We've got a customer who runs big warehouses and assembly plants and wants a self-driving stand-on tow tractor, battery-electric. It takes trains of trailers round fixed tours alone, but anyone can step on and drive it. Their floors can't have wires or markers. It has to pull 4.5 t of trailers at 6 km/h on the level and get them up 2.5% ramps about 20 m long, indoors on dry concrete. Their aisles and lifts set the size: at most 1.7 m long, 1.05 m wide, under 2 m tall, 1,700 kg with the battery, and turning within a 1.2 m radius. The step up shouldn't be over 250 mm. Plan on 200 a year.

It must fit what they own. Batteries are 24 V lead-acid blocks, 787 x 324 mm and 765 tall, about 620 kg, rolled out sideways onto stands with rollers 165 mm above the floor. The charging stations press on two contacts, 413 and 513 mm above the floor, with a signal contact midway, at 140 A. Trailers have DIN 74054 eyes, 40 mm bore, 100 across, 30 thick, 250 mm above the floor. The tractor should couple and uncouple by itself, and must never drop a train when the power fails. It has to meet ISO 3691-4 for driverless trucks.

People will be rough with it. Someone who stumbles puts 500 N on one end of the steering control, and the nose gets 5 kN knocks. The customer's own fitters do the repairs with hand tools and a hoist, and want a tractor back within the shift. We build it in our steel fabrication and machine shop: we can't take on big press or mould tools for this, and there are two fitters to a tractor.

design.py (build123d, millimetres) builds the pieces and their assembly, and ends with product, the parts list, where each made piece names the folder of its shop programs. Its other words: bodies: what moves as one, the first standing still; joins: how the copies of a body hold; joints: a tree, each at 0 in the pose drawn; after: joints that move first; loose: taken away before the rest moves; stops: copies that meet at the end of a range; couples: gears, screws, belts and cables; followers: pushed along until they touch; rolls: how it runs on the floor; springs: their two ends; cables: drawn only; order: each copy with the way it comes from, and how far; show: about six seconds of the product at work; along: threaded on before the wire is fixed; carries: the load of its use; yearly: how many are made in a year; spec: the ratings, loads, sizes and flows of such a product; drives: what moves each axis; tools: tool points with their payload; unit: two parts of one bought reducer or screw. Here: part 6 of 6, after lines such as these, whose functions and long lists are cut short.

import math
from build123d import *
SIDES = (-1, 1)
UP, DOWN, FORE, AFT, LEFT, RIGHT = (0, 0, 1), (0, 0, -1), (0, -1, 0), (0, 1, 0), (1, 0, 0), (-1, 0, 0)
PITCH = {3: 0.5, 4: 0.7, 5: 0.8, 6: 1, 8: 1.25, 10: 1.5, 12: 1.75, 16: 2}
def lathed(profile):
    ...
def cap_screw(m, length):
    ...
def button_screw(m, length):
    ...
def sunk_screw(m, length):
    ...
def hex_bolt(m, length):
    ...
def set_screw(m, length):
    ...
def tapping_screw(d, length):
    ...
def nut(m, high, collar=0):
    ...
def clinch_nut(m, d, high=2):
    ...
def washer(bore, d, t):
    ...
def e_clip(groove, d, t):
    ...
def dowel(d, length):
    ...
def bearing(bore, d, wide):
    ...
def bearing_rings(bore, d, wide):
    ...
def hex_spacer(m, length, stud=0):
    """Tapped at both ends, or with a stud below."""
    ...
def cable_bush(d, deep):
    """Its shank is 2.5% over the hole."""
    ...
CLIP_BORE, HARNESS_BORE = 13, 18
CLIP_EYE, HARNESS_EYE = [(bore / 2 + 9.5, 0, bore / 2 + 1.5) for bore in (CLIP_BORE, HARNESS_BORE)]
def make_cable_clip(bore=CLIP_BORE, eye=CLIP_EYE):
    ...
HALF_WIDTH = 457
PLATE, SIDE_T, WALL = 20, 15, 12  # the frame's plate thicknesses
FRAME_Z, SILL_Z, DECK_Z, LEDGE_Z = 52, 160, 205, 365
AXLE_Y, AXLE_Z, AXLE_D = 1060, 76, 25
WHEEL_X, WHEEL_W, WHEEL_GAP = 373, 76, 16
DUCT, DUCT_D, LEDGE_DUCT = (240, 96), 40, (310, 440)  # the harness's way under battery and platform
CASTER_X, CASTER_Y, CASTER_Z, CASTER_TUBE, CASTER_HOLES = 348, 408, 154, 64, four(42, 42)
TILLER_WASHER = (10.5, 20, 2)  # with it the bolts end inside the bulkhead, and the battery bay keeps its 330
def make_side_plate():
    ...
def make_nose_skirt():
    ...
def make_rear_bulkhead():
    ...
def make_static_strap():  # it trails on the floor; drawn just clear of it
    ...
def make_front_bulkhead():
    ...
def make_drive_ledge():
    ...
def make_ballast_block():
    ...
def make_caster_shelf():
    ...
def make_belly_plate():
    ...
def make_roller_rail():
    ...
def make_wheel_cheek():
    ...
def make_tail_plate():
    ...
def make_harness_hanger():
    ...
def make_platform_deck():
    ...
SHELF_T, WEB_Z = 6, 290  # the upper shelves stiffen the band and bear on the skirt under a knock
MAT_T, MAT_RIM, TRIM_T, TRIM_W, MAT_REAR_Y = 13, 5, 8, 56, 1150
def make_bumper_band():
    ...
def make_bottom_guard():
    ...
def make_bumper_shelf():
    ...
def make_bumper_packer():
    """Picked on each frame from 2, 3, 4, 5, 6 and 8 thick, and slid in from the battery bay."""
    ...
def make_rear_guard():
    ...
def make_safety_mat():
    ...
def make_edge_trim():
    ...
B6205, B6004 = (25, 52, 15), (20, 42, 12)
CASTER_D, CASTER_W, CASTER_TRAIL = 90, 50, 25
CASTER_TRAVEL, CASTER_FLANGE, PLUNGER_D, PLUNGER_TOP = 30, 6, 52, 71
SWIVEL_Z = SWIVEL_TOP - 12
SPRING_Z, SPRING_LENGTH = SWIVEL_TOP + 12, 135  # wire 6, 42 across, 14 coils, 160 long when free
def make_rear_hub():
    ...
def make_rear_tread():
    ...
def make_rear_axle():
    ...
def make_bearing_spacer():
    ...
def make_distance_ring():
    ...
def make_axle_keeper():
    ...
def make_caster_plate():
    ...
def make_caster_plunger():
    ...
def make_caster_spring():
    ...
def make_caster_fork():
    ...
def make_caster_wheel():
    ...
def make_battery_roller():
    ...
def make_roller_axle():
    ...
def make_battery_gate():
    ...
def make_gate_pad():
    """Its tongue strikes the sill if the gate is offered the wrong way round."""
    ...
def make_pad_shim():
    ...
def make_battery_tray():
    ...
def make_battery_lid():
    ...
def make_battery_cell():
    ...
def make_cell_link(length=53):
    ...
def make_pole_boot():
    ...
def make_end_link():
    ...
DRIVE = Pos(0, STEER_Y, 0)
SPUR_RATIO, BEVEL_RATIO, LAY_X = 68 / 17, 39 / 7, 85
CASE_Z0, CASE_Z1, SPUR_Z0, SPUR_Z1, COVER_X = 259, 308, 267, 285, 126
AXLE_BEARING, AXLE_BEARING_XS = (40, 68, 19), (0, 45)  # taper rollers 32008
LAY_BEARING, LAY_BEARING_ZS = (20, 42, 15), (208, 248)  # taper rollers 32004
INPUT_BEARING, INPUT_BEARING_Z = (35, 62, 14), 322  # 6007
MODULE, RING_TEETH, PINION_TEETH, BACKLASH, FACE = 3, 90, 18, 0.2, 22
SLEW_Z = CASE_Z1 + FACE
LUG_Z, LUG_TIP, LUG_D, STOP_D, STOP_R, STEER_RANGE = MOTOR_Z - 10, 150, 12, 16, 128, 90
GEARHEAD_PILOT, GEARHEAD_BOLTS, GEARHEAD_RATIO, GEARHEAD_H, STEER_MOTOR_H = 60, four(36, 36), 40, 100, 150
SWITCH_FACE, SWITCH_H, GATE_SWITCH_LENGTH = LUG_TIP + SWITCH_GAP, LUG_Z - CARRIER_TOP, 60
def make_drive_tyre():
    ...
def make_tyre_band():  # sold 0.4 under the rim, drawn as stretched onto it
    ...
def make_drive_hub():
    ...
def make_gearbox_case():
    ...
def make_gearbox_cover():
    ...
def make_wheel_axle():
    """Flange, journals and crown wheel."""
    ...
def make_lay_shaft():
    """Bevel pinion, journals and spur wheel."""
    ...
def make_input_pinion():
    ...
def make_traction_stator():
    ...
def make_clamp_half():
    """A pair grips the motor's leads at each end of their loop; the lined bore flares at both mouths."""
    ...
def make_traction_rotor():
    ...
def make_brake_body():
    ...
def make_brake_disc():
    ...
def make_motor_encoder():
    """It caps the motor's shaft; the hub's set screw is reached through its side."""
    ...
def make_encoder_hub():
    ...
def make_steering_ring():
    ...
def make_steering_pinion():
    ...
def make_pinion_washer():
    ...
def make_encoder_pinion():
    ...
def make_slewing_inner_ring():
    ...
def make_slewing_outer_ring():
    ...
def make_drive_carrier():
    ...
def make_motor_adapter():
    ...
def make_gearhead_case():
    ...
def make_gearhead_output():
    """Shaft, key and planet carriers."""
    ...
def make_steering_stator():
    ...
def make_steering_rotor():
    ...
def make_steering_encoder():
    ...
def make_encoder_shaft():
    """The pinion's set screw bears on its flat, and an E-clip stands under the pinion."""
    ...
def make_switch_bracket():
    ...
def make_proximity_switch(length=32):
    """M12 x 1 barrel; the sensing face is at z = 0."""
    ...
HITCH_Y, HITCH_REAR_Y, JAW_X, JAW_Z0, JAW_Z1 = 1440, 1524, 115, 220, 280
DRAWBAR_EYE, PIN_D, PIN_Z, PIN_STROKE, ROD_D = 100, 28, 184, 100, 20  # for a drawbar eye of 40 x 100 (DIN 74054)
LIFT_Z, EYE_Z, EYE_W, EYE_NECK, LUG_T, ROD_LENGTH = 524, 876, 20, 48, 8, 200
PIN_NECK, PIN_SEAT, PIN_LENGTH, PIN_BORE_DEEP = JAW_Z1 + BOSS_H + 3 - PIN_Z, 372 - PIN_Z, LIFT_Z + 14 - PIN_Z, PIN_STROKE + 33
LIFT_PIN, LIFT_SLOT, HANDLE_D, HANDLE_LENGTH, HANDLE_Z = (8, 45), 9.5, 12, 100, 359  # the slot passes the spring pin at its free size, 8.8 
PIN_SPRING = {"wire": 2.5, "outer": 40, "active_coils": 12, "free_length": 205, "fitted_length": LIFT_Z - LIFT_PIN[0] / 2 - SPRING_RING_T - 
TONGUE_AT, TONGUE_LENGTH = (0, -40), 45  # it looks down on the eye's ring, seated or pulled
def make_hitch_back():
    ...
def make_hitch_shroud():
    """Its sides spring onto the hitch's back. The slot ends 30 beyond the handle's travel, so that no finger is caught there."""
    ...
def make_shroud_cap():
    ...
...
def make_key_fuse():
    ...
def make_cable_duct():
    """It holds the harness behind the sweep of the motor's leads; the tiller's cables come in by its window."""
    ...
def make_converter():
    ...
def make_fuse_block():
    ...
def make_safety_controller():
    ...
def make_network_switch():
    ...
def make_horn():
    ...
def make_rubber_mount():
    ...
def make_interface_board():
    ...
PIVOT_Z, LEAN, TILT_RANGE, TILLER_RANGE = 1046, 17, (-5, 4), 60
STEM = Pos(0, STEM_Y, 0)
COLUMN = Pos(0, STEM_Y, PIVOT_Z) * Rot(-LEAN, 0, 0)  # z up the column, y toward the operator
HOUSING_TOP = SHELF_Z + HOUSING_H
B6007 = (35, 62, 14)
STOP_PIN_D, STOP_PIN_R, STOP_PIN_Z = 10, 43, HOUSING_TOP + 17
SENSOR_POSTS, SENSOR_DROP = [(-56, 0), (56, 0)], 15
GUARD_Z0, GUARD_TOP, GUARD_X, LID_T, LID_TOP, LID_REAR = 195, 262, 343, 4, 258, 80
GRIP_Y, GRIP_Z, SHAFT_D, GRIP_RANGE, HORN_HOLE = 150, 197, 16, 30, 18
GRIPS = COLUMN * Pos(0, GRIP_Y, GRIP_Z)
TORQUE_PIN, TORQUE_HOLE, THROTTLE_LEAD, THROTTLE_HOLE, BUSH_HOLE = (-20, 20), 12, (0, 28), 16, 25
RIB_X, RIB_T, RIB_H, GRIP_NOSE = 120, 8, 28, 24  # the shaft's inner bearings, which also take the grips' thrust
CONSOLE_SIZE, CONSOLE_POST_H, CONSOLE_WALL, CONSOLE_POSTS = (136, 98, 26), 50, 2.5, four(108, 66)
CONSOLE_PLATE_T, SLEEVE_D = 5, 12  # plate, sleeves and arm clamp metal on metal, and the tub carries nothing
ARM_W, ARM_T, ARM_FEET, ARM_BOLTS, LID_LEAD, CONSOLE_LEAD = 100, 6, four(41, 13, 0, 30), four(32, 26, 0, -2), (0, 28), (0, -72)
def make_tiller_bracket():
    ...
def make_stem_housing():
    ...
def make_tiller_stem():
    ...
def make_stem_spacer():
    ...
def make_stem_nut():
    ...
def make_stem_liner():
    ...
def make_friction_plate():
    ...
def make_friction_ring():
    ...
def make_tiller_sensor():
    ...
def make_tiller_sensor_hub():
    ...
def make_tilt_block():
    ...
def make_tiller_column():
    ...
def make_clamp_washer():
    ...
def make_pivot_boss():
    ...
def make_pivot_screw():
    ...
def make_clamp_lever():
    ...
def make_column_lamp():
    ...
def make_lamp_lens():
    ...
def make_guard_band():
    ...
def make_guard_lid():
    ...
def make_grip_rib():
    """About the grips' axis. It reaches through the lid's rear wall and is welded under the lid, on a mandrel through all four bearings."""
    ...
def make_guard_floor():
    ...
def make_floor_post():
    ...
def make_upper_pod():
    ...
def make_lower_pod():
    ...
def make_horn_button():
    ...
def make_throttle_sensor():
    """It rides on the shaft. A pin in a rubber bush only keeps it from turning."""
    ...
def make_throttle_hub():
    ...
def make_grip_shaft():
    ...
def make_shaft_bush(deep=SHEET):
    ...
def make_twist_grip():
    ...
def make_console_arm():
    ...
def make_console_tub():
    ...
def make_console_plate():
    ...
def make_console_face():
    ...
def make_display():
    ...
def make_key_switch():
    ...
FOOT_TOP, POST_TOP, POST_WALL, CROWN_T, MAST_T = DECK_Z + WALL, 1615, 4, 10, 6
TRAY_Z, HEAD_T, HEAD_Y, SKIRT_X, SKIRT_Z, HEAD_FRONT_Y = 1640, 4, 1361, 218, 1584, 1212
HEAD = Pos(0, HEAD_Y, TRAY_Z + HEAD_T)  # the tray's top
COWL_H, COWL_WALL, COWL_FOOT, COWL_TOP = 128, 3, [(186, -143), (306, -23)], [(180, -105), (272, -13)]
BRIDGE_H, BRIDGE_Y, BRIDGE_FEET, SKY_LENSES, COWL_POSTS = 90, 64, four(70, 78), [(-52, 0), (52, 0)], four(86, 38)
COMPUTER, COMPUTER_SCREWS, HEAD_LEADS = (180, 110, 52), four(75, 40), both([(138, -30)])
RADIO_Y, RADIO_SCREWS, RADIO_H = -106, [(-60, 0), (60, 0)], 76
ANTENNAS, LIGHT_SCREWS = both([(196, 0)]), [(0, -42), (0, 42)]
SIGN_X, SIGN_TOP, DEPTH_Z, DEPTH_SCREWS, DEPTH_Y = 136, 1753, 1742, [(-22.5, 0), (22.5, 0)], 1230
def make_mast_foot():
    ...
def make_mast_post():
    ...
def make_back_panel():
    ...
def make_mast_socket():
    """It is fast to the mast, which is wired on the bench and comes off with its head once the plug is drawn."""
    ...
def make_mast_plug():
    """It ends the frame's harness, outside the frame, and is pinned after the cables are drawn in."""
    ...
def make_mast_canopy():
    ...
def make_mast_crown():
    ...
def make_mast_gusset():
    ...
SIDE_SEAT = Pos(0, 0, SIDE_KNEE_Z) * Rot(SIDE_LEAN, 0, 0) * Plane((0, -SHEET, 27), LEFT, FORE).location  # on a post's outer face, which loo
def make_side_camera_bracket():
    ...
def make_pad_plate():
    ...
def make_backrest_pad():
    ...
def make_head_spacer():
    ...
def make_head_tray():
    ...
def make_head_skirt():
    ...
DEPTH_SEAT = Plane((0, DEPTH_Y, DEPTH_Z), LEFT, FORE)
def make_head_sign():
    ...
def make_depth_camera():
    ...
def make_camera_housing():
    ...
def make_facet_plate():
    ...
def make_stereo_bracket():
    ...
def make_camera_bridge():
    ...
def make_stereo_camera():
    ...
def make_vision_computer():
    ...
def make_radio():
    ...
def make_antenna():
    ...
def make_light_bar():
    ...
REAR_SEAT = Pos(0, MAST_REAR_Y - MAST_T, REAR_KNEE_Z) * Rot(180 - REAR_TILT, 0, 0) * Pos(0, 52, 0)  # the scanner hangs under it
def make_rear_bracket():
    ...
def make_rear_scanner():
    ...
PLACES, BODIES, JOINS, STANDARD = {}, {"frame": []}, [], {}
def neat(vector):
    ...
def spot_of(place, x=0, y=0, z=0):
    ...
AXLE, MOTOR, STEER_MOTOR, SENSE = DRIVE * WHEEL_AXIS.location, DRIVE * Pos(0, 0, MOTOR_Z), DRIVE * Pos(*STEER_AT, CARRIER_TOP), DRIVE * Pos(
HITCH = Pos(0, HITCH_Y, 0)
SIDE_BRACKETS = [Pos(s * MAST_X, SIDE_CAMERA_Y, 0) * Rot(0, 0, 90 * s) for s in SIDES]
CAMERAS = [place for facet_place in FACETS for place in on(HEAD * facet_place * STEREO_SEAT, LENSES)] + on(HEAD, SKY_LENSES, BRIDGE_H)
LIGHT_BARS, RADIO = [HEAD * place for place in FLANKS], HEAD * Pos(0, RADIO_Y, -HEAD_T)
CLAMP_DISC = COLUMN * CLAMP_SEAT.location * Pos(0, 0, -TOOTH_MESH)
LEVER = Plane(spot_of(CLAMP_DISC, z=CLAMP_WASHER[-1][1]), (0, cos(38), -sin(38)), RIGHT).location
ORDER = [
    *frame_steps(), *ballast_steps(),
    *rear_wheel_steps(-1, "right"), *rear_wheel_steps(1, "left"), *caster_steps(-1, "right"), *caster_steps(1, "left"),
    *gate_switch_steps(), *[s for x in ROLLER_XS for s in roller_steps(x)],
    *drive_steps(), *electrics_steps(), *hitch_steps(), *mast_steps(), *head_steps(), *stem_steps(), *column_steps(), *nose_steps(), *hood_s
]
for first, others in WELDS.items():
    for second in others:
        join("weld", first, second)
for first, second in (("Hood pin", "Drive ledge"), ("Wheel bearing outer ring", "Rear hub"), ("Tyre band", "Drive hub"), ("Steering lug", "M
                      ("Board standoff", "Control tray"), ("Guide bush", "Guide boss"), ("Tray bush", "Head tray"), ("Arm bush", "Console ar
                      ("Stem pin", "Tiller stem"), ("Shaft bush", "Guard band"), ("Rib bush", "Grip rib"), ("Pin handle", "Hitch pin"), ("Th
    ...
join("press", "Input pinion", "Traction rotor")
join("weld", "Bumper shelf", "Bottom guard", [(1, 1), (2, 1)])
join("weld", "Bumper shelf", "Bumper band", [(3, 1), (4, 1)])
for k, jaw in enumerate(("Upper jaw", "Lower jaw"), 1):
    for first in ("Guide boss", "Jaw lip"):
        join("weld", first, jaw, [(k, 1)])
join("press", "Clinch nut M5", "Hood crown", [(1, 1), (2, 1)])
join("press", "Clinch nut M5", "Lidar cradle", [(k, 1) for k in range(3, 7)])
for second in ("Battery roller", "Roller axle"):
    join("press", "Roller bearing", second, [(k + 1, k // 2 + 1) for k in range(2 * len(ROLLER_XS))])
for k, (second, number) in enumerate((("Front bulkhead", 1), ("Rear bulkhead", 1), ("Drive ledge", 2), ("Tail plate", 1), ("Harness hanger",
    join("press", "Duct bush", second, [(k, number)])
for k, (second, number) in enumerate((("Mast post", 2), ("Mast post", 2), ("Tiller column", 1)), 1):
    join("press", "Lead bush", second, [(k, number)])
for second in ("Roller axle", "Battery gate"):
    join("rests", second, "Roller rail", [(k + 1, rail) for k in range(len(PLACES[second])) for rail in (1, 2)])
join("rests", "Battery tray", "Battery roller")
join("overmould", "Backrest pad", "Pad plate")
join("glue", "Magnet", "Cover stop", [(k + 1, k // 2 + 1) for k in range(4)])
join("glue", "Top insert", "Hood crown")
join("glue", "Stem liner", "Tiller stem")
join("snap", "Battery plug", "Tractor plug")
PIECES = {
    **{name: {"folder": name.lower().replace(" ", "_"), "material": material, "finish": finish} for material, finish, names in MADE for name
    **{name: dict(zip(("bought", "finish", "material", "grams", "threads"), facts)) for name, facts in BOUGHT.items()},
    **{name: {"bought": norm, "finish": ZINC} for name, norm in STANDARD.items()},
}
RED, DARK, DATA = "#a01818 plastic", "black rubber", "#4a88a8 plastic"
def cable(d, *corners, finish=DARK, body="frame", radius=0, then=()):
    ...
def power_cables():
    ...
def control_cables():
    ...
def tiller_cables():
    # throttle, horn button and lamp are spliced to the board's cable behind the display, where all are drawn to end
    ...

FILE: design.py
def head_cables():
    head = lambda *p: spot_of(HEAD, *p)
    to_computer = lambda s, y, z, x=118: [head(s * x, y, z), head(s * COMPUTER[0] / 2, y, z)]
    lead_x, lead_y = HEAD_LEADS[0]
    cables = []
    for k, camera in enumerate(CAMERAS[:8]):
        s, end = SIDES[k // 4], SIDES[k // 2 % 2]
        cables.append(cable(4, spot_of(camera), spot_of(camera, z=-20), *to_computer(s, -12 * end, 14 + 22 * (k % 2))))
    for s, bar, bracket, antenna in zip(SIDES, LIGHT_BARS, SIDE_BRACKETS, ANTENNAS[::-1]):
        seat, hole = bracket * SIDE_SEAT, (s * (lead_x + 9), lead_y + 7)
        cables += [
            cable(4, *[head(52 * s, 0, z) for z in (BRIDGE_H, COMPUTER[2])]),
            cable(3, spot_of(bar), spot_of(bar, z=-25), *to_computer(s, 0, 6, 190)),
            cable(3, head(*antenna, COWL_H - 13), head(*antenna, 98), head(s * (lead_x + 9), lead_y - 8, 70), head(s * (lead_x + 9), lead_y - 8, -35), head(s * 120, RADIO_Y, -35), head(s * 75, RADIO_Y, -35)),
            cable(3, spot_of(seat), spot_of(seat, z=-18), (s * 295, 1315, TRAY_Z - 7.5), (s * 235, 1337, TRAY_Z - 7.5), head(*hole, -11.5), head(*hole, 55), *to_computer(s, 26, 36)),
        ]
    return cables + [
        cable(3, spot_of(DEPTH_SEAT.location), head(0, -88, DEPTH_Z - TRAY_Z - HEAD_T), head(-115, -88, 70), *to_computer(-1, -46, 30)),
        # the radio's leads hang in loops under it, and the rear scanner's data lead beside that
        *[cable(d, head(-50 + k, RADIO_Y + 10, -HEAD_T - RADIO_H), head(-50 + k, RADIO_Y + 10, -105), head(-5, RADIO_Y + 15, low), head(30 - k, -70, -48 - k / 2), head(x, y, -48 - k / 2), *to_computer(-1, y, high, -x), finish=finish)
          for d, k, low, x, y, high, finish in ((6, 0, -185, 8 - lead_x, lead_y - 9, 22, DATA), (4, 14, -146, 8 - lead_x, lead_y - 2, 16, RED))],
        cable(5, *[spot_of(REAR_SEAT, -x, 0, 20) for x in (30, 52)], (-70, 1470, 1560), head(-90, -15, -70), head(4 - lead_x, lead_y + 6, -70), *to_computer(-1, lead_y + 6, 28, lead_x - 4), finish=DATA),
    ]


CABLES = power_cables() + control_cables() + tiller_cables() + head_cables()


def placed(piece, name):
    return [place * piece for place in PLACES[name]]


if __name__ == "__main__":
    assembly = Compound(children=[
        *placed(make_belly_plate(), "Belly plate"),  # Belly plate
        *placed(make_roller_rail(), "Roller rail"),  # Roller rail
        *placed(make_front_bulkhead(), "Front bulkhead"),  # Front bulkhead
        *placed(make_rear_bulkhead(), "Rear bulkhead"),  # Rear bulkhead
        *placed(make_side_plate(), "Side plate"),  # Side plate
        *placed(make_caster_shelf(), "Caster shelf"),  # Caster shelf
        *placed(make_nose_skirt(), "Nose skirt"),  # Nose skirt
        *placed(make_drive_ledge(), "Drive ledge"),  # Drive ledge
        *placed(make_wheel_cheek(), "Wheel cheek"),  # Wheel cheek
        *placed(make_tail_plate(), "Tail plate"),  # Tail plate
        *placed(make_platform_deck(), "Platform deck"),  # Platform deck
        *placed(make_harness_hanger(), "Harness hanger"),  # Harness hanger
        *placed(make_ballast_block(), "Ballast block"),  # Ballast block
        *placed(dowel(10, 30), "Hood pin"),  # Hood pin

        *placed(cable_bush(DUCT_D, WALL), "Duct bush"),  # Duct bush
        *placed(make_rear_hub(), "Rear hub"),  # Rear hub
        *placed(make_rear_tread(), "Rear tread"),  # Rear tread
        *placed(bearing_rings(*B6205)[0], "Wheel bearing inner ring"),  # Wheel bearing inner ring
        *placed(bearing_rings(*B6205)[1], "Wheel bearing outer ring"),  # Wheel bearing outer ring
        *placed(make_bearing_spacer(), "Bearing spacer"),  # Bearing spacer
        *placed(make_distance_ring(), "Distance ring"),  # Distance ring
        *placed(make_rear_axle(), "Rear axle"),  # Rear axle
        *placed(make_axle_keeper(), "Axle keeper"),  # Axle keeper
        *placed(make_rear_guard(), "Rear guard"),  # Rear guard
        *placed(make_bumper_packer(), "Bumper packer"),  # Bumper packer
        *placed(button_screw(16, 30), "Dome screw"),  # Dome screw
        *placed(make_caster_plate(), "Caster plate"),  # Caster plate
        *placed(make_caster_spring(), "Caster spring"),  # Caster spring
        *placed(make_caster_plunger(), "Caster plunger"),  # Caster plunger
        *placed(make_caster_fork(), "Caster fork"),  # Caster fork
        *placed(make_caster_wheel(), "Caster wheel"),  # Caster wheel
        *placed(make_roller_axle(), "Roller axle"),  # Roller axle
        *placed(make_battery_roller(), "Battery roller"),  # Battery roller
        *placed(bearing(*B6004), "Roller bearing"),  # Roller bearing
        *placed(make_gearbox_case(), "Gearbox case"),  # Gearbox case
        *placed(make_gearbox_cover(), "Gearbox cover"),  # Gearbox cover
        *placed(make_wheel_axle(), "Wheel axle"),  # Wheel axle
        *placed(bearing_rings(*AXLE_BEARING)[0], "Axle bearing cone"),  # Axle bearing cone
        *placed(bearing_rings(*AXLE_BEARING)[1], "Axle bearing cup"),  # Axle bearing cup
        *placed(washer(48, AXLE_BEARING[1], 7), "Axle seal"),  # Axle seal
        *placed(make_lay_shaft(), "Lay shaft"),  # Lay shaft
        *placed(bearing_rings(*LAY_BEARING)[0], "Lay bearing cone"),  # Lay bearing cone
        *placed(bearing_rings(*LAY_BEARING)[1], "Lay bearing cup"),  # Lay bearing cup
        *placed(make_input_pinion(), "Input pinion"),  # Input pinion
        *placed(bearing_rings(*INPUT_BEARING)[0], "Input bearing inner ring"),  # Input bearing inner ring
        *placed(bearing_rings(*INPUT_BEARING)[1], "Input bearing outer ring"),  # Input bearing outer ring
        *placed(washer(*INPUT_BEARING[:2], 8), "Input seal"),  # Input seal
        *placed(make_drive_hub(), "Drive hub"),  # Drive hub
        *placed(make_tyre_band(), "Tyre band"),  # Tyre band
        *placed(make_drive_tyre(), "Drive tyre"),  # Drive tyre
        *placed(make_steering_ring(), "Steering ring"),  # Steering ring
        *placed(make_slewing_inner_ring(), "Slewing inner ring"),  # Slewing inner ring
        *placed(make_slewing_outer_ring(), "Slewing outer ring"),  # Slewing outer ring
        *placed(make_drive_carrier(), "Drive carrier"),  # Drive carrier
        *placed(make_motor_adapter(), "Motor adapter"),  # Motor adapter
        *placed(dowel(LUG_D, 65), "Steering lug"),  # Steering lug
        *placed(dowel(STOP_D, 60), "Stop post"),  # Stop post
        *placed(make_traction_stator(), "Traction stator"),  # Traction stator
        *placed(make_traction_rotor(), "Traction rotor"),  # Traction rotor
        *placed(make_brake_body(), "Brake body"),  # Brake body
        *placed(make_brake_disc(), "Brake disc"),  # Brake disc
        *placed(make_motor_encoder(), "Motor encoder"),  # Motor encoder
        *placed(make_encoder_hub(), "Encoder hub"),  # Encoder hub
        *placed(make_gearhead_case(), "Gearhead case"),  # Gearhead case
        *placed(make_gearhead_output(), "Gearhead output"),  # Gearhead output
        *placed(make_steering_stator(), "Steering stator"),  # Steering stator
        *placed(make_steering_rotor(), "Steering rotor"),  # Steering rotor
        *placed(make_steering_pinion(), "Steering pinion"),  # Steering pinion
        *placed(make_pinion_washer(), "Pinion washer"),  # Pinion washer
        *placed(make_steering_encoder(), "Steering encoder"),  # Steering encoder
        *placed(make_encoder_shaft(), "Encoder shaft"),  # Encoder shaft
        *placed(make_encoder_pinion(), "Encoder pinion"),  # Encoder pinion
        *placed(e_clip(8, 16, 1), "Encoder clip"),  # Encoder clip
        *placed(make_switch_bracket(), "Switch bracket"),  # Switch bracket
        *placed(make_proximity_switch(), "Proximity switch"),  # Proximity switch
        *placed(make_proximity_switch(GATE_SWITCH_LENGTH), "Gate switch"),  # Gate switch
        *placed(make_clamp_half(), "Clamp half"),  # Clamp half
        *placed(nut(12, 6), "Switch nut"),  # Switch nut
        *placed(make_cable_duct(), "Cable duct"),  # Cable duct
        *placed(make_heat_plate(), "Heat plate"),  # Heat plate
        *placed(make_traction_controller(), "Traction controller"),  # Traction controller
        *placed(make_steering_controller(), "Steering controller"),  # Steering controller
        *placed(make_contactor(), "Contactor"),  # Contactor
        *placed(make_main_fuse(), "Main fuse"),  # Main fuse
        *placed(make_main_fuse(), "Charge fuse"),  # Charge fuse
        *placed(make_branch_fuse(), "Control fuse"),  # Control fuse
        *placed(make_branch_fuse(), "Steering fuse"),  # Steering fuse
        *placed(make_battery_plug(), "Tractor plug"),  # Tractor plug
        *placed(make_busbar(), "Busbar"),  # Busbar
        *placed(make_cable_lug(), "Cable lug"),  # Cable lug
        *placed(make_feed_lug(), "Feed lug"),  # Feed lug
        *placed(make_cable_lug(BATTERY_BARREL), "Battery lug"),  # Battery lug
        *placed(washer(8.4, 18, DISC_T), "Spring washer"),  # Spring washer
        *placed(make_rubber_mount(), "Rubber mount"),  # Rubber mount
        *placed(make_control_tray(), "Control tray"),  # Control tray
        *placed(washer(3, 4.2, TRAY_T + STANDOFF_H), "Board standoff"),  # Board standoff
        *placed(make_interface_board(), "Interface board"),  # Interface board
        *placed(make_converter(), "Converter"),  # Converter
        *placed(make_fuse_block(), "Fuse block"),  # Fuse block
        *placed(make_safety_controller(), "Safety controller"),  # Safety controller
        *placed(make_network_switch(), "Network switch"),  # Network switch
        *placed(make_horn(), "Horn"),  # Horn
        *placed(make_key_relay(), "Key relay"),  # Key relay
        *placed(make_key_fuse(), "Key fuse"),  # Key fuse
        *placed(make_hitch_back(), "Hitch back"),  # Hitch back
        *placed(make_lower_jaw(), "Lower jaw"),  # Lower jaw
        *placed(make_hitch_funnel(), "Hitch funnel"),  # Hitch funnel
        *placed(make_upper_jaw(), "Upper jaw"),  # Upper jaw
        *placed(make_jaw_lip(), "Jaw lip"),  # Jaw lip
        *placed(make_guide_boss(), "Guide boss"),  # Guide boss
        *placed(make_guide_bush(), "Guide bush"),  # Guide bush
        *placed(make_actuator_lug(), "Actuator lug"),  # Actuator lug
        *placed(make_proximity_switch(TONGUE_LENGTH), "Tongue switch"),  # Tongue switch
        *placed(make_actuator_case(), "Actuator case"),  # Actuator case
        *placed(make_actuator_rod(), "Actuator rod"),  # Actuator rod
        *placed(nut(10, 8.4, 3), "Eye nut"),  # Eye nut
        *placed(make_cable_clip(), "Cable clip"),  # Cable clip
        *placed(make_cable_clip(HARNESS_BORE, HARNESS_EYE), "Harness clip"),  # Harness clip
        *placed(make_static_strap(), "Static strap"),  # Static strap
        *placed(make_hitch_pin(), "Hitch pin"),  # Hitch pin
        *placed(spring_pin(HANDLE_D, HANDLE_LENGTH), "Pin handle"),  # Pin handle
        *placed(make_pin_spring(), "Pin spring"),  # Pin spring
        *placed(make_spring_ring(), "Spring ring"),  # Spring ring
        *placed(spring_pin(*LIFT_PIN), "Lift pin"),  # Lift pin
        *placed(make_switch_lug(), "Switch lug"),  # Switch lug
        *placed(make_low_bracket(), "Low bracket"),  # Low bracket
        *placed(make_hitch_shroud(), "Hitch shroud"),  # Hitch shroud
        *placed(make_shroud_cap(), "Shroud cap"),  # Shroud cap
        *placed(nut(16, 14.8, 4.8), "Lock nut M16"),  # Lock nut M16
        *placed(make_mast_socket(), "Mast socket"),  # Mast socket
        *placed(make_mast_plug(), "Mast plug"),  # Mast plug
        *placed(make_safety_mat(), "Safety mat"),  # Safety mat
        *placed(make_edge_trim(), "Edge trim"),  # Edge trim
        *placed(make_back_panel(), "Back panel"),  # Back panel
        *placed(make_mast_post(), "Mast post"),  # Mast post
        *placed(make_mast_foot(), "Mast foot"),  # Mast foot
        *placed(make_mast_canopy(), "Mast canopy"),  # Mast canopy
        *placed(make_mast_gusset(), "Mast gusset"),  # Mast gusset
        *placed(make_mast_crown(), "Mast crown"),  # Mast crown
        *placed(make_side_camera_bracket(), "Side camera bracket"),  # Side camera bracket
        *placed(cable_bush(BUSH_HOLE, POST_WALL), "Lead bush"),  # Lead bush
        *placed(cable_bush(TORQUE_HOLE, LID_T), "Torque bush"),  # Torque bush
        *placed(cable_bush(THROTTLE_HOLE, LID_T), "Throttle bush"),  # Throttle bush
        *placed(make_depth_camera(), "Depth camera"),  # Depth camera
        *placed(make_pad_plate(), "Pad plate"),  # Pad plate
        *placed(make_backrest_pad(), "Backrest pad"),  # Backrest pad
        *placed(make_rear_bracket(), "Rear bracket"),  # Rear bracket
        *placed(make_rear_scanner(), "Rear scanner"),  # Rear scanner
        *placed(make_head_spacer(), "Head spacer"),  # Head spacer
        *placed(make_head_tray(), "Head tray"),  # Head tray
        *placed(make_head_skirt(), "Head skirt"),  # Head skirt
        *placed(make_head_sign(), "Head sign"),  # Head sign
        *placed(cable_bush(DUCT_D, HEAD_T), "Tray bush"),  # Tray bush
        *placed(make_radio(), "Radio"),  # Radio
        *placed(make_vision_computer(), "Vision computer"),  # Vision computer
        *placed(make_stereo_bracket(), "Stereo bracket"),  # Stereo bracket
        *placed(make_stereo_camera(), "Stereo camera"),  # Stereo camera
        *placed(make_camera_bridge(), "Camera bridge"),  # Camera bridge
        *placed(hex_spacer(4, COWL_H - COWL_WALL - BRIDGE_H, 6), "Housing spacer"),  # Housing spacer
        *placed(make_camera_housing(), "Camera housing"),  # Camera housing
        *placed(make_facet_plate(), "Facet plate"),  # Facet plate
        *placed(tapping_screw(2.9, 6.5), "Facet screw"),  # Facet screw
        *placed(make_light_bar(), "Light bar"),  # Light bar
        *placed(make_antenna(), "Antenna"),  # Antenna
        *placed(nut(16, 8), "Antenna nut"),  # Antenna nut
        *placed(make_stem_housing(), "Stem housing"),  # Stem housing
        *placed(bearing_rings(*B6007)[0], "Stem bearing inner ring"),  # Stem bearing inner ring
        *placed(bearing_rings(*B6007)[1], "Stem bearing outer ring"),  # Stem bearing outer ring
        *placed(make_stem_spacer(), "Stem spacer"),  # Stem spacer
        *placed(dowel(STOP_PIN_D, 40), "Tiller stop"),  # Tiller stop
        *placed(make_friction_plate(), "Friction plate"),  # Friction plate
        *placed(make_friction_ring(), "Friction ring"),  # Friction ring
        *placed(make_tiller_stem(), "Tiller stem"),  # Tiller stem
        *placed(make_tilt_block(), "Tilt block"),  # Tilt block
        *placed(dowel(STOP_PIN_D, 35), "Stem pin"),  # Stem pin
        *placed(make_stem_liner(), "Stem liner"),  # Stem liner
        *placed(make_stem_nut(), "Stem nut"),  # Stem nut
        *placed(make_tiller_bracket(), "Tiller bracket"),  # Tiller bracket
        *placed(washer(*TILLER_WASHER), "Washer M10"),  # Washer M10
        *placed(hex_spacer(5, SENSOR_DROP, 8), "Sensor spacer"),  # Sensor spacer
        *placed(make_tiller_sensor(), "Tiller sensor"),  # Tiller sensor
        *placed(make_tiller_sensor_hub(), "Tiller sensor hub"),  # Tiller sensor hub
        *placed(make_tiller_column(), "Tiller column"),  # Tiller column
        *placed(make_pivot_boss(), "Pivot boss"),  # Pivot boss
        *placed(make_guard_lid(), "Guard lid"),  # Guard lid
        *placed(make_guard_band(), "Guard band"),  # Guard band
        *placed(make_floor_post(), "Floor post"),  # Floor post
        *placed(make_grip_rib(), "Grip rib"),  # Grip rib
        *placed(make_column_lamp(), "Column lamp"),  # Column lamp
        *placed(make_lamp_lens(), "Lamp lens"),  # Lamp lens
        *placed(make_throttle_sensor(), "Throttle sensor"),  # Throttle sensor
        *placed(make_throttle_hub(), "Throttle hub"),  # Throttle hub
        *placed(make_shaft_bush(), "Shaft bush"),  # Shaft bush
        *placed(make_shaft_bush(RIB_T), "Rib bush"),  # Rib bush
        *placed(make_twist_grip(), "Twist grip"),  # Twist grip
        *placed(make_grip_shaft(), "Grip shaft"),  # Grip shaft
        *placed(make_upper_pod(), "Upper pod"),  # Upper pod
        *placed(lathed([(2, -8), (2.5, -8), (2.5, 0), (2, 0)]), "Threaded insert"),  # Threaded insert
        *placed(make_horn_button(), "Horn button"),  # Horn button
        *placed(nut(22, 6), "Panel nut"),  # Panel nut
        *placed(nut(5, 4.7), "Nut M5"),  # Nut M5
        *placed(make_lower_pod(), "Lower pod"),  # Lower pod
        *placed(make_console_arm(), "Console arm"),  # Console arm
        *placed(nut(6, 5.2, 1.8), "Lock nut M6"),  # Lock nut M6
        *placed(make_guard_floor(), "Guard floor"),  # Guard floor
        *placed(cable_bush(BUSH_HOLE, LID_T + ARM_T), "Arm bush"),  # Arm bush
        *placed(make_console_tub(), "Console tub"),  # Console tub
        *placed(washer(5.3, SLEEVE_D, CONSOLE_WALL), "Console sleeve"),  # Console sleeve
        *placed(make_console_plate(), "Console plate"),  # Console plate
        *placed(hex_spacer(5, CONSOLE_POST_H), "Console spacer"),  # Console spacer
        *placed(make_console_face(), "Console face"),  # Console face
        *placed(make_display(), "Display"),  # Display
        *placed(washer(ESTOP_D, 50, 1), "Stop legend"),  # Stop legend
        *placed(make_stop_body(), "Stop body"),  # Stop body
        *placed(make_stop_head(), "Stop head"),  # Stop head
        *placed(make_key_switch(), "Key switch"),  # Key switch
        *placed(make_horn_button(), "Reset button"),  # Reset button
        *placed(make_pivot_screw(), "Pivot screw"),  # Pivot screw
        *placed(make_clamp_washer(), "Clamp washer"),  # Clamp washer
        *placed(make_clamp_lever(), "Clamp lever"),  # Clamp lever
        *placed(make_nose_plate(), "Nose plate"),  # Nose plate
        *placed(make_front_scanner(), "Front scanner"),  # Front scanner
        *placed(make_scanner_window(), "Scanner window"),  # Scanner window
        *placed(make_scanner_bracket(), "Scanner bracket"),  # Scanner bracket
        *placed(make_charge_block(), "Charge block"),  # Charge block
        *placed(make_contact_sleeve(), "Contact sleeve"),  # Contact sleeve
        *placed(make_charge_bar(), "Charge bar"),  # Charge bar
        *placed(make_pilot_strip(), "Pilot strip"),  # Pilot strip
        *placed(nut(8, 6.8), "Nut M8"),  # Nut M8
        *placed(washer(8.4, 16, 1.6), "Washer M8"),  # Washer M8
        *placed(washer(*THICK_WASHER), "Thick washer"),  # Thick washer
        *placed(nut(8, 6.8, 2.4), "Lock nut M8"),  # Lock nut M8
        *placed(make_bumper_band(), "Bumper band"),  # Bumper band
        *placed(make_bottom_guard(), "Bottom guard"),  # Bottom guard
        *placed(make_cover_sill(), "Cover sill"),  # Cover sill
        *placed(make_bumper_shelf(), "Bumper shelf"),  # Bumper shelf
        *placed(make_hood_wall(), "Hood wall"),  # Hood wall
        *placed(make_hood_crown(), "Hood crown"),  # Hood crown
        *placed(clinch_nut(5, 8.7), "Clinch nut M5"),  # Clinch nut M5
        *placed(clinch_nut(6, 11, 4), "Clinch nut M6"),  # Clinch nut M6
        *placed(make_hood_cheek(), "Hood cheek"),  # Hood cheek
        *placed(make_hood_shoulder(), "Hood shoulder"),  # Hood shoulder
        *placed(make_hood_foot(), "Hood foot"),  # Hood foot
        *placed(make_cover_stop(), "Cover stop"),  # Cover stop
        *placed(dowel(10, SHEET), "Magnet"),  # Magnet
        *placed(make_top_insert(), "Top insert"),  # Top insert
        *placed(make_lidar_bracket(), "Lidar bracket"),  # Lidar bracket
        *placed(make_lidar_plug(), "Lidar plug"),  # Lidar plug
        *placed(make_lidar_cradle(), "Lidar cradle"),  # Lidar cradle
        *placed(make_lidar_body(), "Lidar body"),  # Lidar body
        *placed(make_lidar_window(), "Lidar window"),  # Lidar window
        *placed(make_nose_cover(), "Nose cover"),  # Nose cover
        *placed(make_deck_cover(), "Deck cover"),  # Deck cover
        *placed(make_deck_web(), "Deck web"),  # Deck web
        *placed(clinch_nut(4, 7.9), "Clinch nut M4"),  # Clinch nut M4
        *placed(make_service_dock(), "Service dock"),  # Service dock
        *placed(make_battery_tray(), "Battery tray"),  # Battery tray
        *placed(make_battery_cell(), "Battery cell"),  # Battery cell
        *placed(make_cell_link(), "Cell link"),  # Cell link
        *placed(make_end_link(), "End link"),  # End link
        *placed(make_pole_boot(), "Pole boot"),  # Pole boot
        *placed(make_battery_lid(), "Battery lid"),  # Battery lid
        *placed(make_battery_gate(), "Battery gate"),  # Battery gate
        *placed(make_gate_pad(), "Gate pad"),  # Gate pad
        *placed(make_pad_shim(), "Pad shim"),  # Pad shim
        *placed(make_battery_plug(), "Battery plug"),  # Battery plug
        *placed(button_screw(3, 8), "Button screw M3x8"),  # Button screw M3x8
        *placed(button_screw(4, 8), "Button screw M4x8"),  # Button screw M4x8
        *placed(button_screw(4, 10), "Button screw M4x10"),  # Button screw M4x10
        *placed(button_screw(5, 10), "Button screw M5x10"),  # Button screw M5x10
        *placed(button_screw(5, 12), "Button screw M5x12"),  # Button screw M5x12
        *placed(button_screw(5, 16), "Button screw M5x16"),  # Button screw M5x16
        *placed(button_screw(6, 10), "Button screw M6x10"),  # Button screw M6x10
        *placed(button_screw(6, 12), "Button screw M6x12"),  # Button screw M6x12
        *placed(button_screw(6, 16), "Button screw M6x16"),  # Button screw M6x16
        *placed(button_screw(6, 20), "Button screw M6x20"),  # Button screw M6x20
        *placed(button_screw(8, 16), "Button screw M8x16"),  # Button screw M8x16
        *placed(cap_screw(3, 10), "Cap screw M3x10"),  # Cap screw M3x10
        *placed(cap_screw(4, 8), "Cap screw M4x8"),  # Cap screw M4x8
        *placed(cap_screw(4, 10), "Cap screw M4x10"),  # Cap screw M4x10
        *placed(cap_screw(5, 10), "Cap screw M5x10"),  # Cap screw M5x10
        *placed(cap_screw(5, 12), "Cap screw M5x12"),  # Cap screw M5x12
        *placed(cap_screw(6, 10), "Cap screw M6x10"),  # Cap screw M6x10
        *placed(cap_screw(6, 12), "Cap screw M6x12"),  # Cap screw M6x12
        *placed(cap_screw(6, 20), "Cap screw M6x20"),  # Cap screw M6x20
        *placed(cap_screw(6, 40), "Cap screw M6x40"),  # Cap screw M6x40
        *placed(cap_screw(6, 50), "Cap screw M6x50"),  # Cap screw M6x50
        *placed(cap_screw(6, 60), "Cap screw M6x60"),  # Cap screw M6x60
        *placed(cap_screw(8, 20), "Cap screw M8x20"),  # Cap screw M8x20
        *placed(cap_screw(8, 25), "Cap screw M8x25"),  # Cap screw M8x25
        *placed(cap_screw(8, 30), "Cap screw M8x30"),  # Cap screw M8x30
        *placed(cap_screw(10, 20), "Cap screw M10x20"),  # Cap screw M10x20
        *placed(cap_screw(10, 50), "Cap screw M10x50"),  # Cap screw M10x50
        *placed(cap_screw(10, 90), "Cap screw M10x90"),  # Cap screw M10x90
        *placed(sunk_screw(5, 12), "Countersunk screw M5x12"),  # Countersunk screw M5x12
        *placed(sunk_screw(5, 45), "Countersunk screw M5x45"),  # Countersunk screw M5x45
        *placed(sunk_screw(6, 25), "Countersunk screw M6x25"),  # Countersunk screw M6x25
        *placed(sunk_screw(6, 30), "Countersunk screw M6x30"),  # Countersunk screw M6x30
        *placed(sunk_screw(8, 65), "Countersunk screw M8x65"),  # Countersunk screw M8x65
        *placed(hex_bolt(8, 16), "Hex bolt M8x16"),  # Hex bolt M8x16
        *placed(hex_bolt(8, 20), "Hex bolt M8x20"),  # Hex bolt M8x20
        *placed(hex_bolt(10, 20), "Hex bolt M10x20"),  # Hex bolt M10x20
        *placed(hex_bolt(10, 25), "Hex bolt M10x25"),  # Hex bolt M10x25
        *placed(hex_bolt(10, 30), "Hex bolt M10x30"),  # Hex bolt M10x30
        *placed(hex_bolt(10, 50), "Hex bolt M10x50"),  # Hex bolt M10x50
        *placed(hex_bolt(12, 25), "Hex bolt M12x25"),  # Hex bolt M12x25
        *placed(hex_bolt(12, 30), "Hex bolt M12x30"),  # Hex bolt M12x30
        *placed(hex_bolt(12, 40), "Hex bolt M12x40"),  # Hex bolt M12x40
        *placed(hex_bolt(16, 60), "Hex bolt M16x60"),  # Hex bolt M16x60
        *placed(set_screw(4, 8), "Set screw M4x8"),  # Set screw M4x8
    ])


def hinge(name, parent, body, at, axis, **more):
    return {"name": name, "type": "hinge", "on": parent, "moves": body, "at": neat(at), "axis": neat(axis), **more}


STEER_RATIO, WHEEL_RPM = RING_TEETH / PINION_TEETH, 144
HANDS = {"right": -1, "left": 1}
CLAMP_TURN = 180
CLAMP_LIFT = PITCH[10] * CLAMP_TURN / 360

product = {
    "name": "Self-driving stand-on tow tractor",
    "yearly": 200,
    "pieces": PIECES,
    "bodies": BODIES,
    "joins": JOINS,
    "joints": [
        hinge("steering", "frame", "steering", spot_of(DRIVE, z=SLEW_Z), UP, range=[-STEER_RANGE, STEER_RANGE]),
        hinge("traction", "steering", "drive wheel", spot_of(AXLE), LEFT),
        hinge("lay shaft", "steering", "lay shaft", spot_of(DRIVE, LAY_X, 0, SPUR_Z0), UP),
        hinge("traction rotor", "steering", "traction rotor", spot_of(MOTOR), UP),
        hinge("steering pinion", "frame", "steering pinion", spot_of(STEER_MOTOR), UP),
        hinge("steering rotor", "frame", "steering rotor", spot_of(STEER_MOTOR, z=GEARHEAD_H), UP),
        hinge("encoder pinion", "frame", "encoder pinion", spot_of(SENSE), UP),
        *[hinge(f"{side} wheel", "frame", f"{side} wheel", (s * WHEEL_X, AXLE_Y, AXLE_Z), LEFT) for side, s in HANDS.items()],
        *[{"name": f"{side} caster spring", "type": "slide", "on": "frame", "moves": f"{side} plunger", "at": (s * CASTER_X, CASTER_Y, CASTER_Z), "axis": UP, "range": [0, CASTER_TRAVEL]} for side, s in HANDS.items()],
        *[hinge(f"{side} caster", f"{side} plunger", f"{side} caster", (s * CASTER_X, CASTER_Y, CASTER_Z + SWIVEL_Z), UP) for side, s in HANDS.items()],
        *[hinge(f"{side} caster wheel", f"{side} caster", f"{side} caster wheel", (s * CASTER_X, CASTER_Y + CASTER_TRAIL, CASTER_D / 2), LEFT) for side, s in HANDS.items()],
        {"name": "hitch", "type": "slide", "on": "frame", "moves": "hitch rod", "at": spot_of(HITCH, z=LIFT_Z + ROD_LENGTH), "axis": UP, "range": [0, PIN_STROKE]},
        {"name": "hitch pin", "type": "slide", "on": "frame", "moves": "hitch pin", "at": spot_of(HITCH, z=JAW_Z1), "axis": UP, "range": [0, PIN_STROKE]},
        hinge("tiller", "frame", "stem", spot_of(STEM, z=HOUSING_TOP), UP, range=[-TILLER_RANGE, TILLER_RANGE], holds_by=["Friction ring-1", "Tiller stem-1"]),
        {"name": "clamp", "type": "screw", "on": "stem", "moves": "clamp lever", "at": spot_of(LEVER), "axis": RIGHT, "pitch": PITCH[10], "range": [0, CLAMP_TURN]},  # half a turn frees the column; turned on, the lever screws right out
        {"name": "clamp washer", "type": "slide", "on": "stem", "moves": "clamp washer", "at": spot_of(CLAMP_DISC), "axis": RIGHT, "range": [0, CLAMP_LIFT], "after": {"clamp": CLAMP_TURN}},
        hinge("tilt", "stem", "column", spot_of(COLUMN), RIGHT, range=list(TILT_RANGE), holds_by=["Clamp washer-1", "Tiller column-1"], after={"clamp": CLAMP_TURN, "clamp washer": CLAMP_LIFT}),
        hinge("throttle", "column", "grips", spot_of(GRIPS), LEFT, range=[-GRIP_RANGE, GRIP_RANGE], holds_by="hand"),  # either of the sensor's two springs returns it
        {"name": "nose cover", "type": "slide", "on": "frame", "moves": "nose cover", "at": [0, HOOD_PLAN[3][1], BAR_Z], "axis": FORE, "range": [0, 80], "loose": True},
    ],
    "stops": [
        {"joint": "tiller", "at": -TILLER_RANGE, "between": ["Stem pin-1", "Tiller stop-1"]},
        {"joint": "tiller", "at": TILLER_RANGE, "between": ["Stem pin-1", "Tiller stop-2"]},
        *[{"joint": "tilt", "at": end, "between": ["Tiller column-1", "Clamp lever-1"]} for end in TILT_RANGE],
        {"joint": "hitch pin", "at": 0, "between": ["Hitch pin-1", "Guide bush-1"]},
        {"joint": "hitch", "at": PIN_STROKE, "between": ["Actuator rod-1", "Actuator case-1"]},
        *[{"joint": f"{side} caster spring", "at": end, "between": [f"Caster plunger-{k}", f"Caster plate-{k}"]} for k, side in enumerate(HANDS, 1) for end in (0, CASTER_TRAVEL)],
    ],

    "springs": [{"copy": f"Caster spring-{k}", "from": [f"{side} plunger", (s * CASTER_X, CASTER_Y, CASTER_Z + SPRING_Z)], "to": ["frame", (s * CASTER_X, CASTER_Y, CASTER_Z + SPRING_Z + SPRING_LENGTH)]}
                for k, (side, s) in enumerate(HANDS.items(), 1)]
    + [{"copy": "Pin spring-1", "from": ["hitch pin", spot_of(HITCH, z=PIN_Z + PIN_SEAT)], "to": ["hitch rod", spot_of(HITCH, z=PIN_Z + PIN_SEAT + PIN_SPRING["fitted_length"])]}],
    "followers": [{"joint": "hitch pin", "between": ["Hitch pin-1", "Lift pin-1"], "toward": -1}],
    "couples": [
        {"follows": "lay shaft", "drive": "traction", "ratio": BEVEL_RATIO, "between": ["Lay shaft-1", "Wheel axle-1"], "unit": True},
        {"follows": "traction rotor", "drive": "lay shaft", "ratio": -SPUR_RATIO, "between": ["Input pinion-1", "Lay shaft-1"], "unit": True},
        {"follows": "steering pinion", "drive": "steering", "ratio": -STEER_RATIO, "between": ["Steering pinion-1", "Steering ring-1"]},
        {"follows": "steering rotor", "drive": "steering pinion", "ratio": GEARHEAD_RATIO, "between": ["Steering rotor-1", "Gearhead output-1"], "unit": True},
        {"follows": "encoder pinion", "drive": "steering", "ratio": -STEER_RATIO, "between": ["Encoder pinion-1", "Steering ring-1"]},
    ],
    "drives": [
        {"joint": "traction", "by": ["Traction stator-1", "Traction rotor-1"], "rated": 240, "peak": 680, "speed": 6 * WHEEL_RPM, "brake": True},
        {"joint": "steering", "by": ["Steering stator-1", "Steering rotor-1"], "rated": 270, "peak": 500, "speed": 90},
        {"joint": "hitch", "by": ["Actuator case-1", "Actuator rod-1"], "rated": 750, "peak": 900, "speed": 30, "brake": True},
    ],
    "rolls": {"along": FORE, "driven_by": "traction", "wheels": [
        ["traction", "Drive tyre-1"], *[[f"{side} wheel", f"Rear tread-{k}"] for k, side in enumerate(HANDS, 1)], *[[f"{side} caster wheel", f"Caster wheel-{k}"] for k, side in enumerate(HANDS, 1)]]},
    # the whole train asks 150 N m of the wheel on the level, and 390 N m for the short time on such a ramp
    "carries": [{"on": ["Safety mat-1"], "newtons": 1300}, {"on": ["Hitch pin-1"], "newtons": 2700, "way": AFT}],
    "tools": [{"on": "Safety mat-1", "at": [0, AXLE_Y, DECK_Z + MAT_T], "payload_kg": 130}],
    # Supply rails
    #   24 V battery, 750 Ah, 230 A rated and 345 A at most: 350 A plug, 70 mm2 leads, 300 A main fuse; all other rails start behind that fuse
    #   24 V traction: main contactor, traction contactor, traction controller, which draws 260 A at most; 50 mm2 phase leads, 190 A rated, 540 A for 680 N m
    #   24 V steering, from the main contactor's output, between the two contactors: 60 A fuse, 10 mm2 leads, steering controller (25 A rated, 70 A peak)
    #   24 V charging, 140 A: nose bars, copper sleeves, 50 mm2 leads, charge contactor (shut only when the pilot strip is docked), 175 A fuse, main fuse, plug, battery
    #   24 V control, 15 A: 30 A fuse, 6 mm2 leads, key relay, fuse block; from there converter (10 A fuse), interface board (3 A: horn, column lamp), the safety controller's
    #     relay outputs (10 A), and the logic supply of both motor controllers (5 A), which also precharges them before a contactor shuts
    #   24 V key, 0.1 A: from the key relay's input by 6 mm2 to a 3 A fuse of its own, then 0.5 mm2 to the key and back to the relay's coil,
    #     and from the coil to the fuse block's negative bus, which is wired to B-
    #   24 V isolated, 8 A: converter; safety controller, which feeds the three scanners and its own sensors; network switch, which feeds lidar and display;
    #     vision computer, which feeds cameras, light bars and radio
    #   the key relay drops 30 s after the key, once the computer has shut down; then nothing draws on the battery
    # Drivers and inputs
    #   traction motor: U, V, W of the traction controller; motor encoder: one output to its signal plug, the safe one to the safety controller
    #   steering motor and absolute safety encoder: steering controller, which passes the encoder's safe telegrams on to the bus
    #   one CAN bus runs from the steering controller by traction controller, safety controller and interface board up the mast to the vision computer, and is terminated in the two at its ends
    #   brake, three contactor coils and the supply of the hitch's bridge: five relay outputs of the safety controller, each with two contacts in series and a cable of its own
    #   hitch actuator with end switches, tongue switch, centre switch, horn, horn button, column lamp, and the first channel of tiller sensor and throttle: interface board
    #   ten stereo cameras, three depth cameras, light bars, radio and the high rear scanner's data: vision computer; that, lidar, front scanner, display and service socket: network switch
    # Stop circuit
    #   four stop buttons, three scanners, mat, both gate switches, pilot strip, the key's mode contacts and the reset button: two-channel inputs of the safety controller
    #   it also reads the hitch pin's switch, speed and direction from the motor encoder, and the second channel of tiller sensor and throttle, on its own 5 V and by cables of their own
    #   it stops the tractor if the two channels of a sensor differ, if the wheel's angle doesn't follow the tiller or its speed the throttle, or if a gate is out
    #   it picks the scanners' fields by speed and angle, allows 0.3 m/s backward, 1.67 m/s without a driver and 0.8 m/s from 5 m before a ramp down until the last trailer is off it,
    #     and feeds the hitch only at a standstill, at stops that the vision computer reports as mapped level for the whole train
    #   a stop opens the traction contactor, sets the brake and cuts the hitch at once; the main contactor follows 10 s later and cuts the steering, so that the train is steered until it stands
    #   the contactors' mirror contacts report back in their coil cables; after a stop button, only the reset button starts the tractor again
    #   automatic: a foot on the mat, or anything in a scanner's field, stops it; manual: it drives only while someone stands on the mat, and brakes when the grips are let go
    "cables": CABLES,
    "order": ORDER,
    "show": [
        {"move": {"hitch": PIN_STROKE}, "seconds": 1},
        {"move": {"traction": -180}, "seconds": 1},
        {"move": {"hitch": 0}, "seconds": 1},
        {"move": {"traction": 360, "throttle": 25}, "seconds": 1.5},
        {"move": {"steering": 50, "tiller": 35, "throttle": 0}, "seconds": 1},
        {"move": {"steering": -50, "tiller": -35}, "seconds": 1.2},
        {"move": {"steering": 0, "tiller": 0}, "seconds": 0.8},
    ],
    "spec": {"size": [2 * HALF_WIDTH, HITCH_REAR_Y, None], "grams": 1524000, "volts": 24, "loads": [
        {"on": "Hitch pin-1", "newtons": 5400, "way": AFT, "at": spot_of(HITCH, z=(JAW_Z0 + JAW_Z1) / 2)},  # the drive's peak pull
        {"on": "Twist grip-2", "newtons": 500, "way": DOWN},
        {"on": "Console face-1", "newtons": 300, "way": DOWN},
        {"on": "Bumper band-1", "newtons": 5000, "way": AFT, "at": [0, 1, WEB_Z]},
        {"joint": "tiller", "newton_metres": 90}]},
}
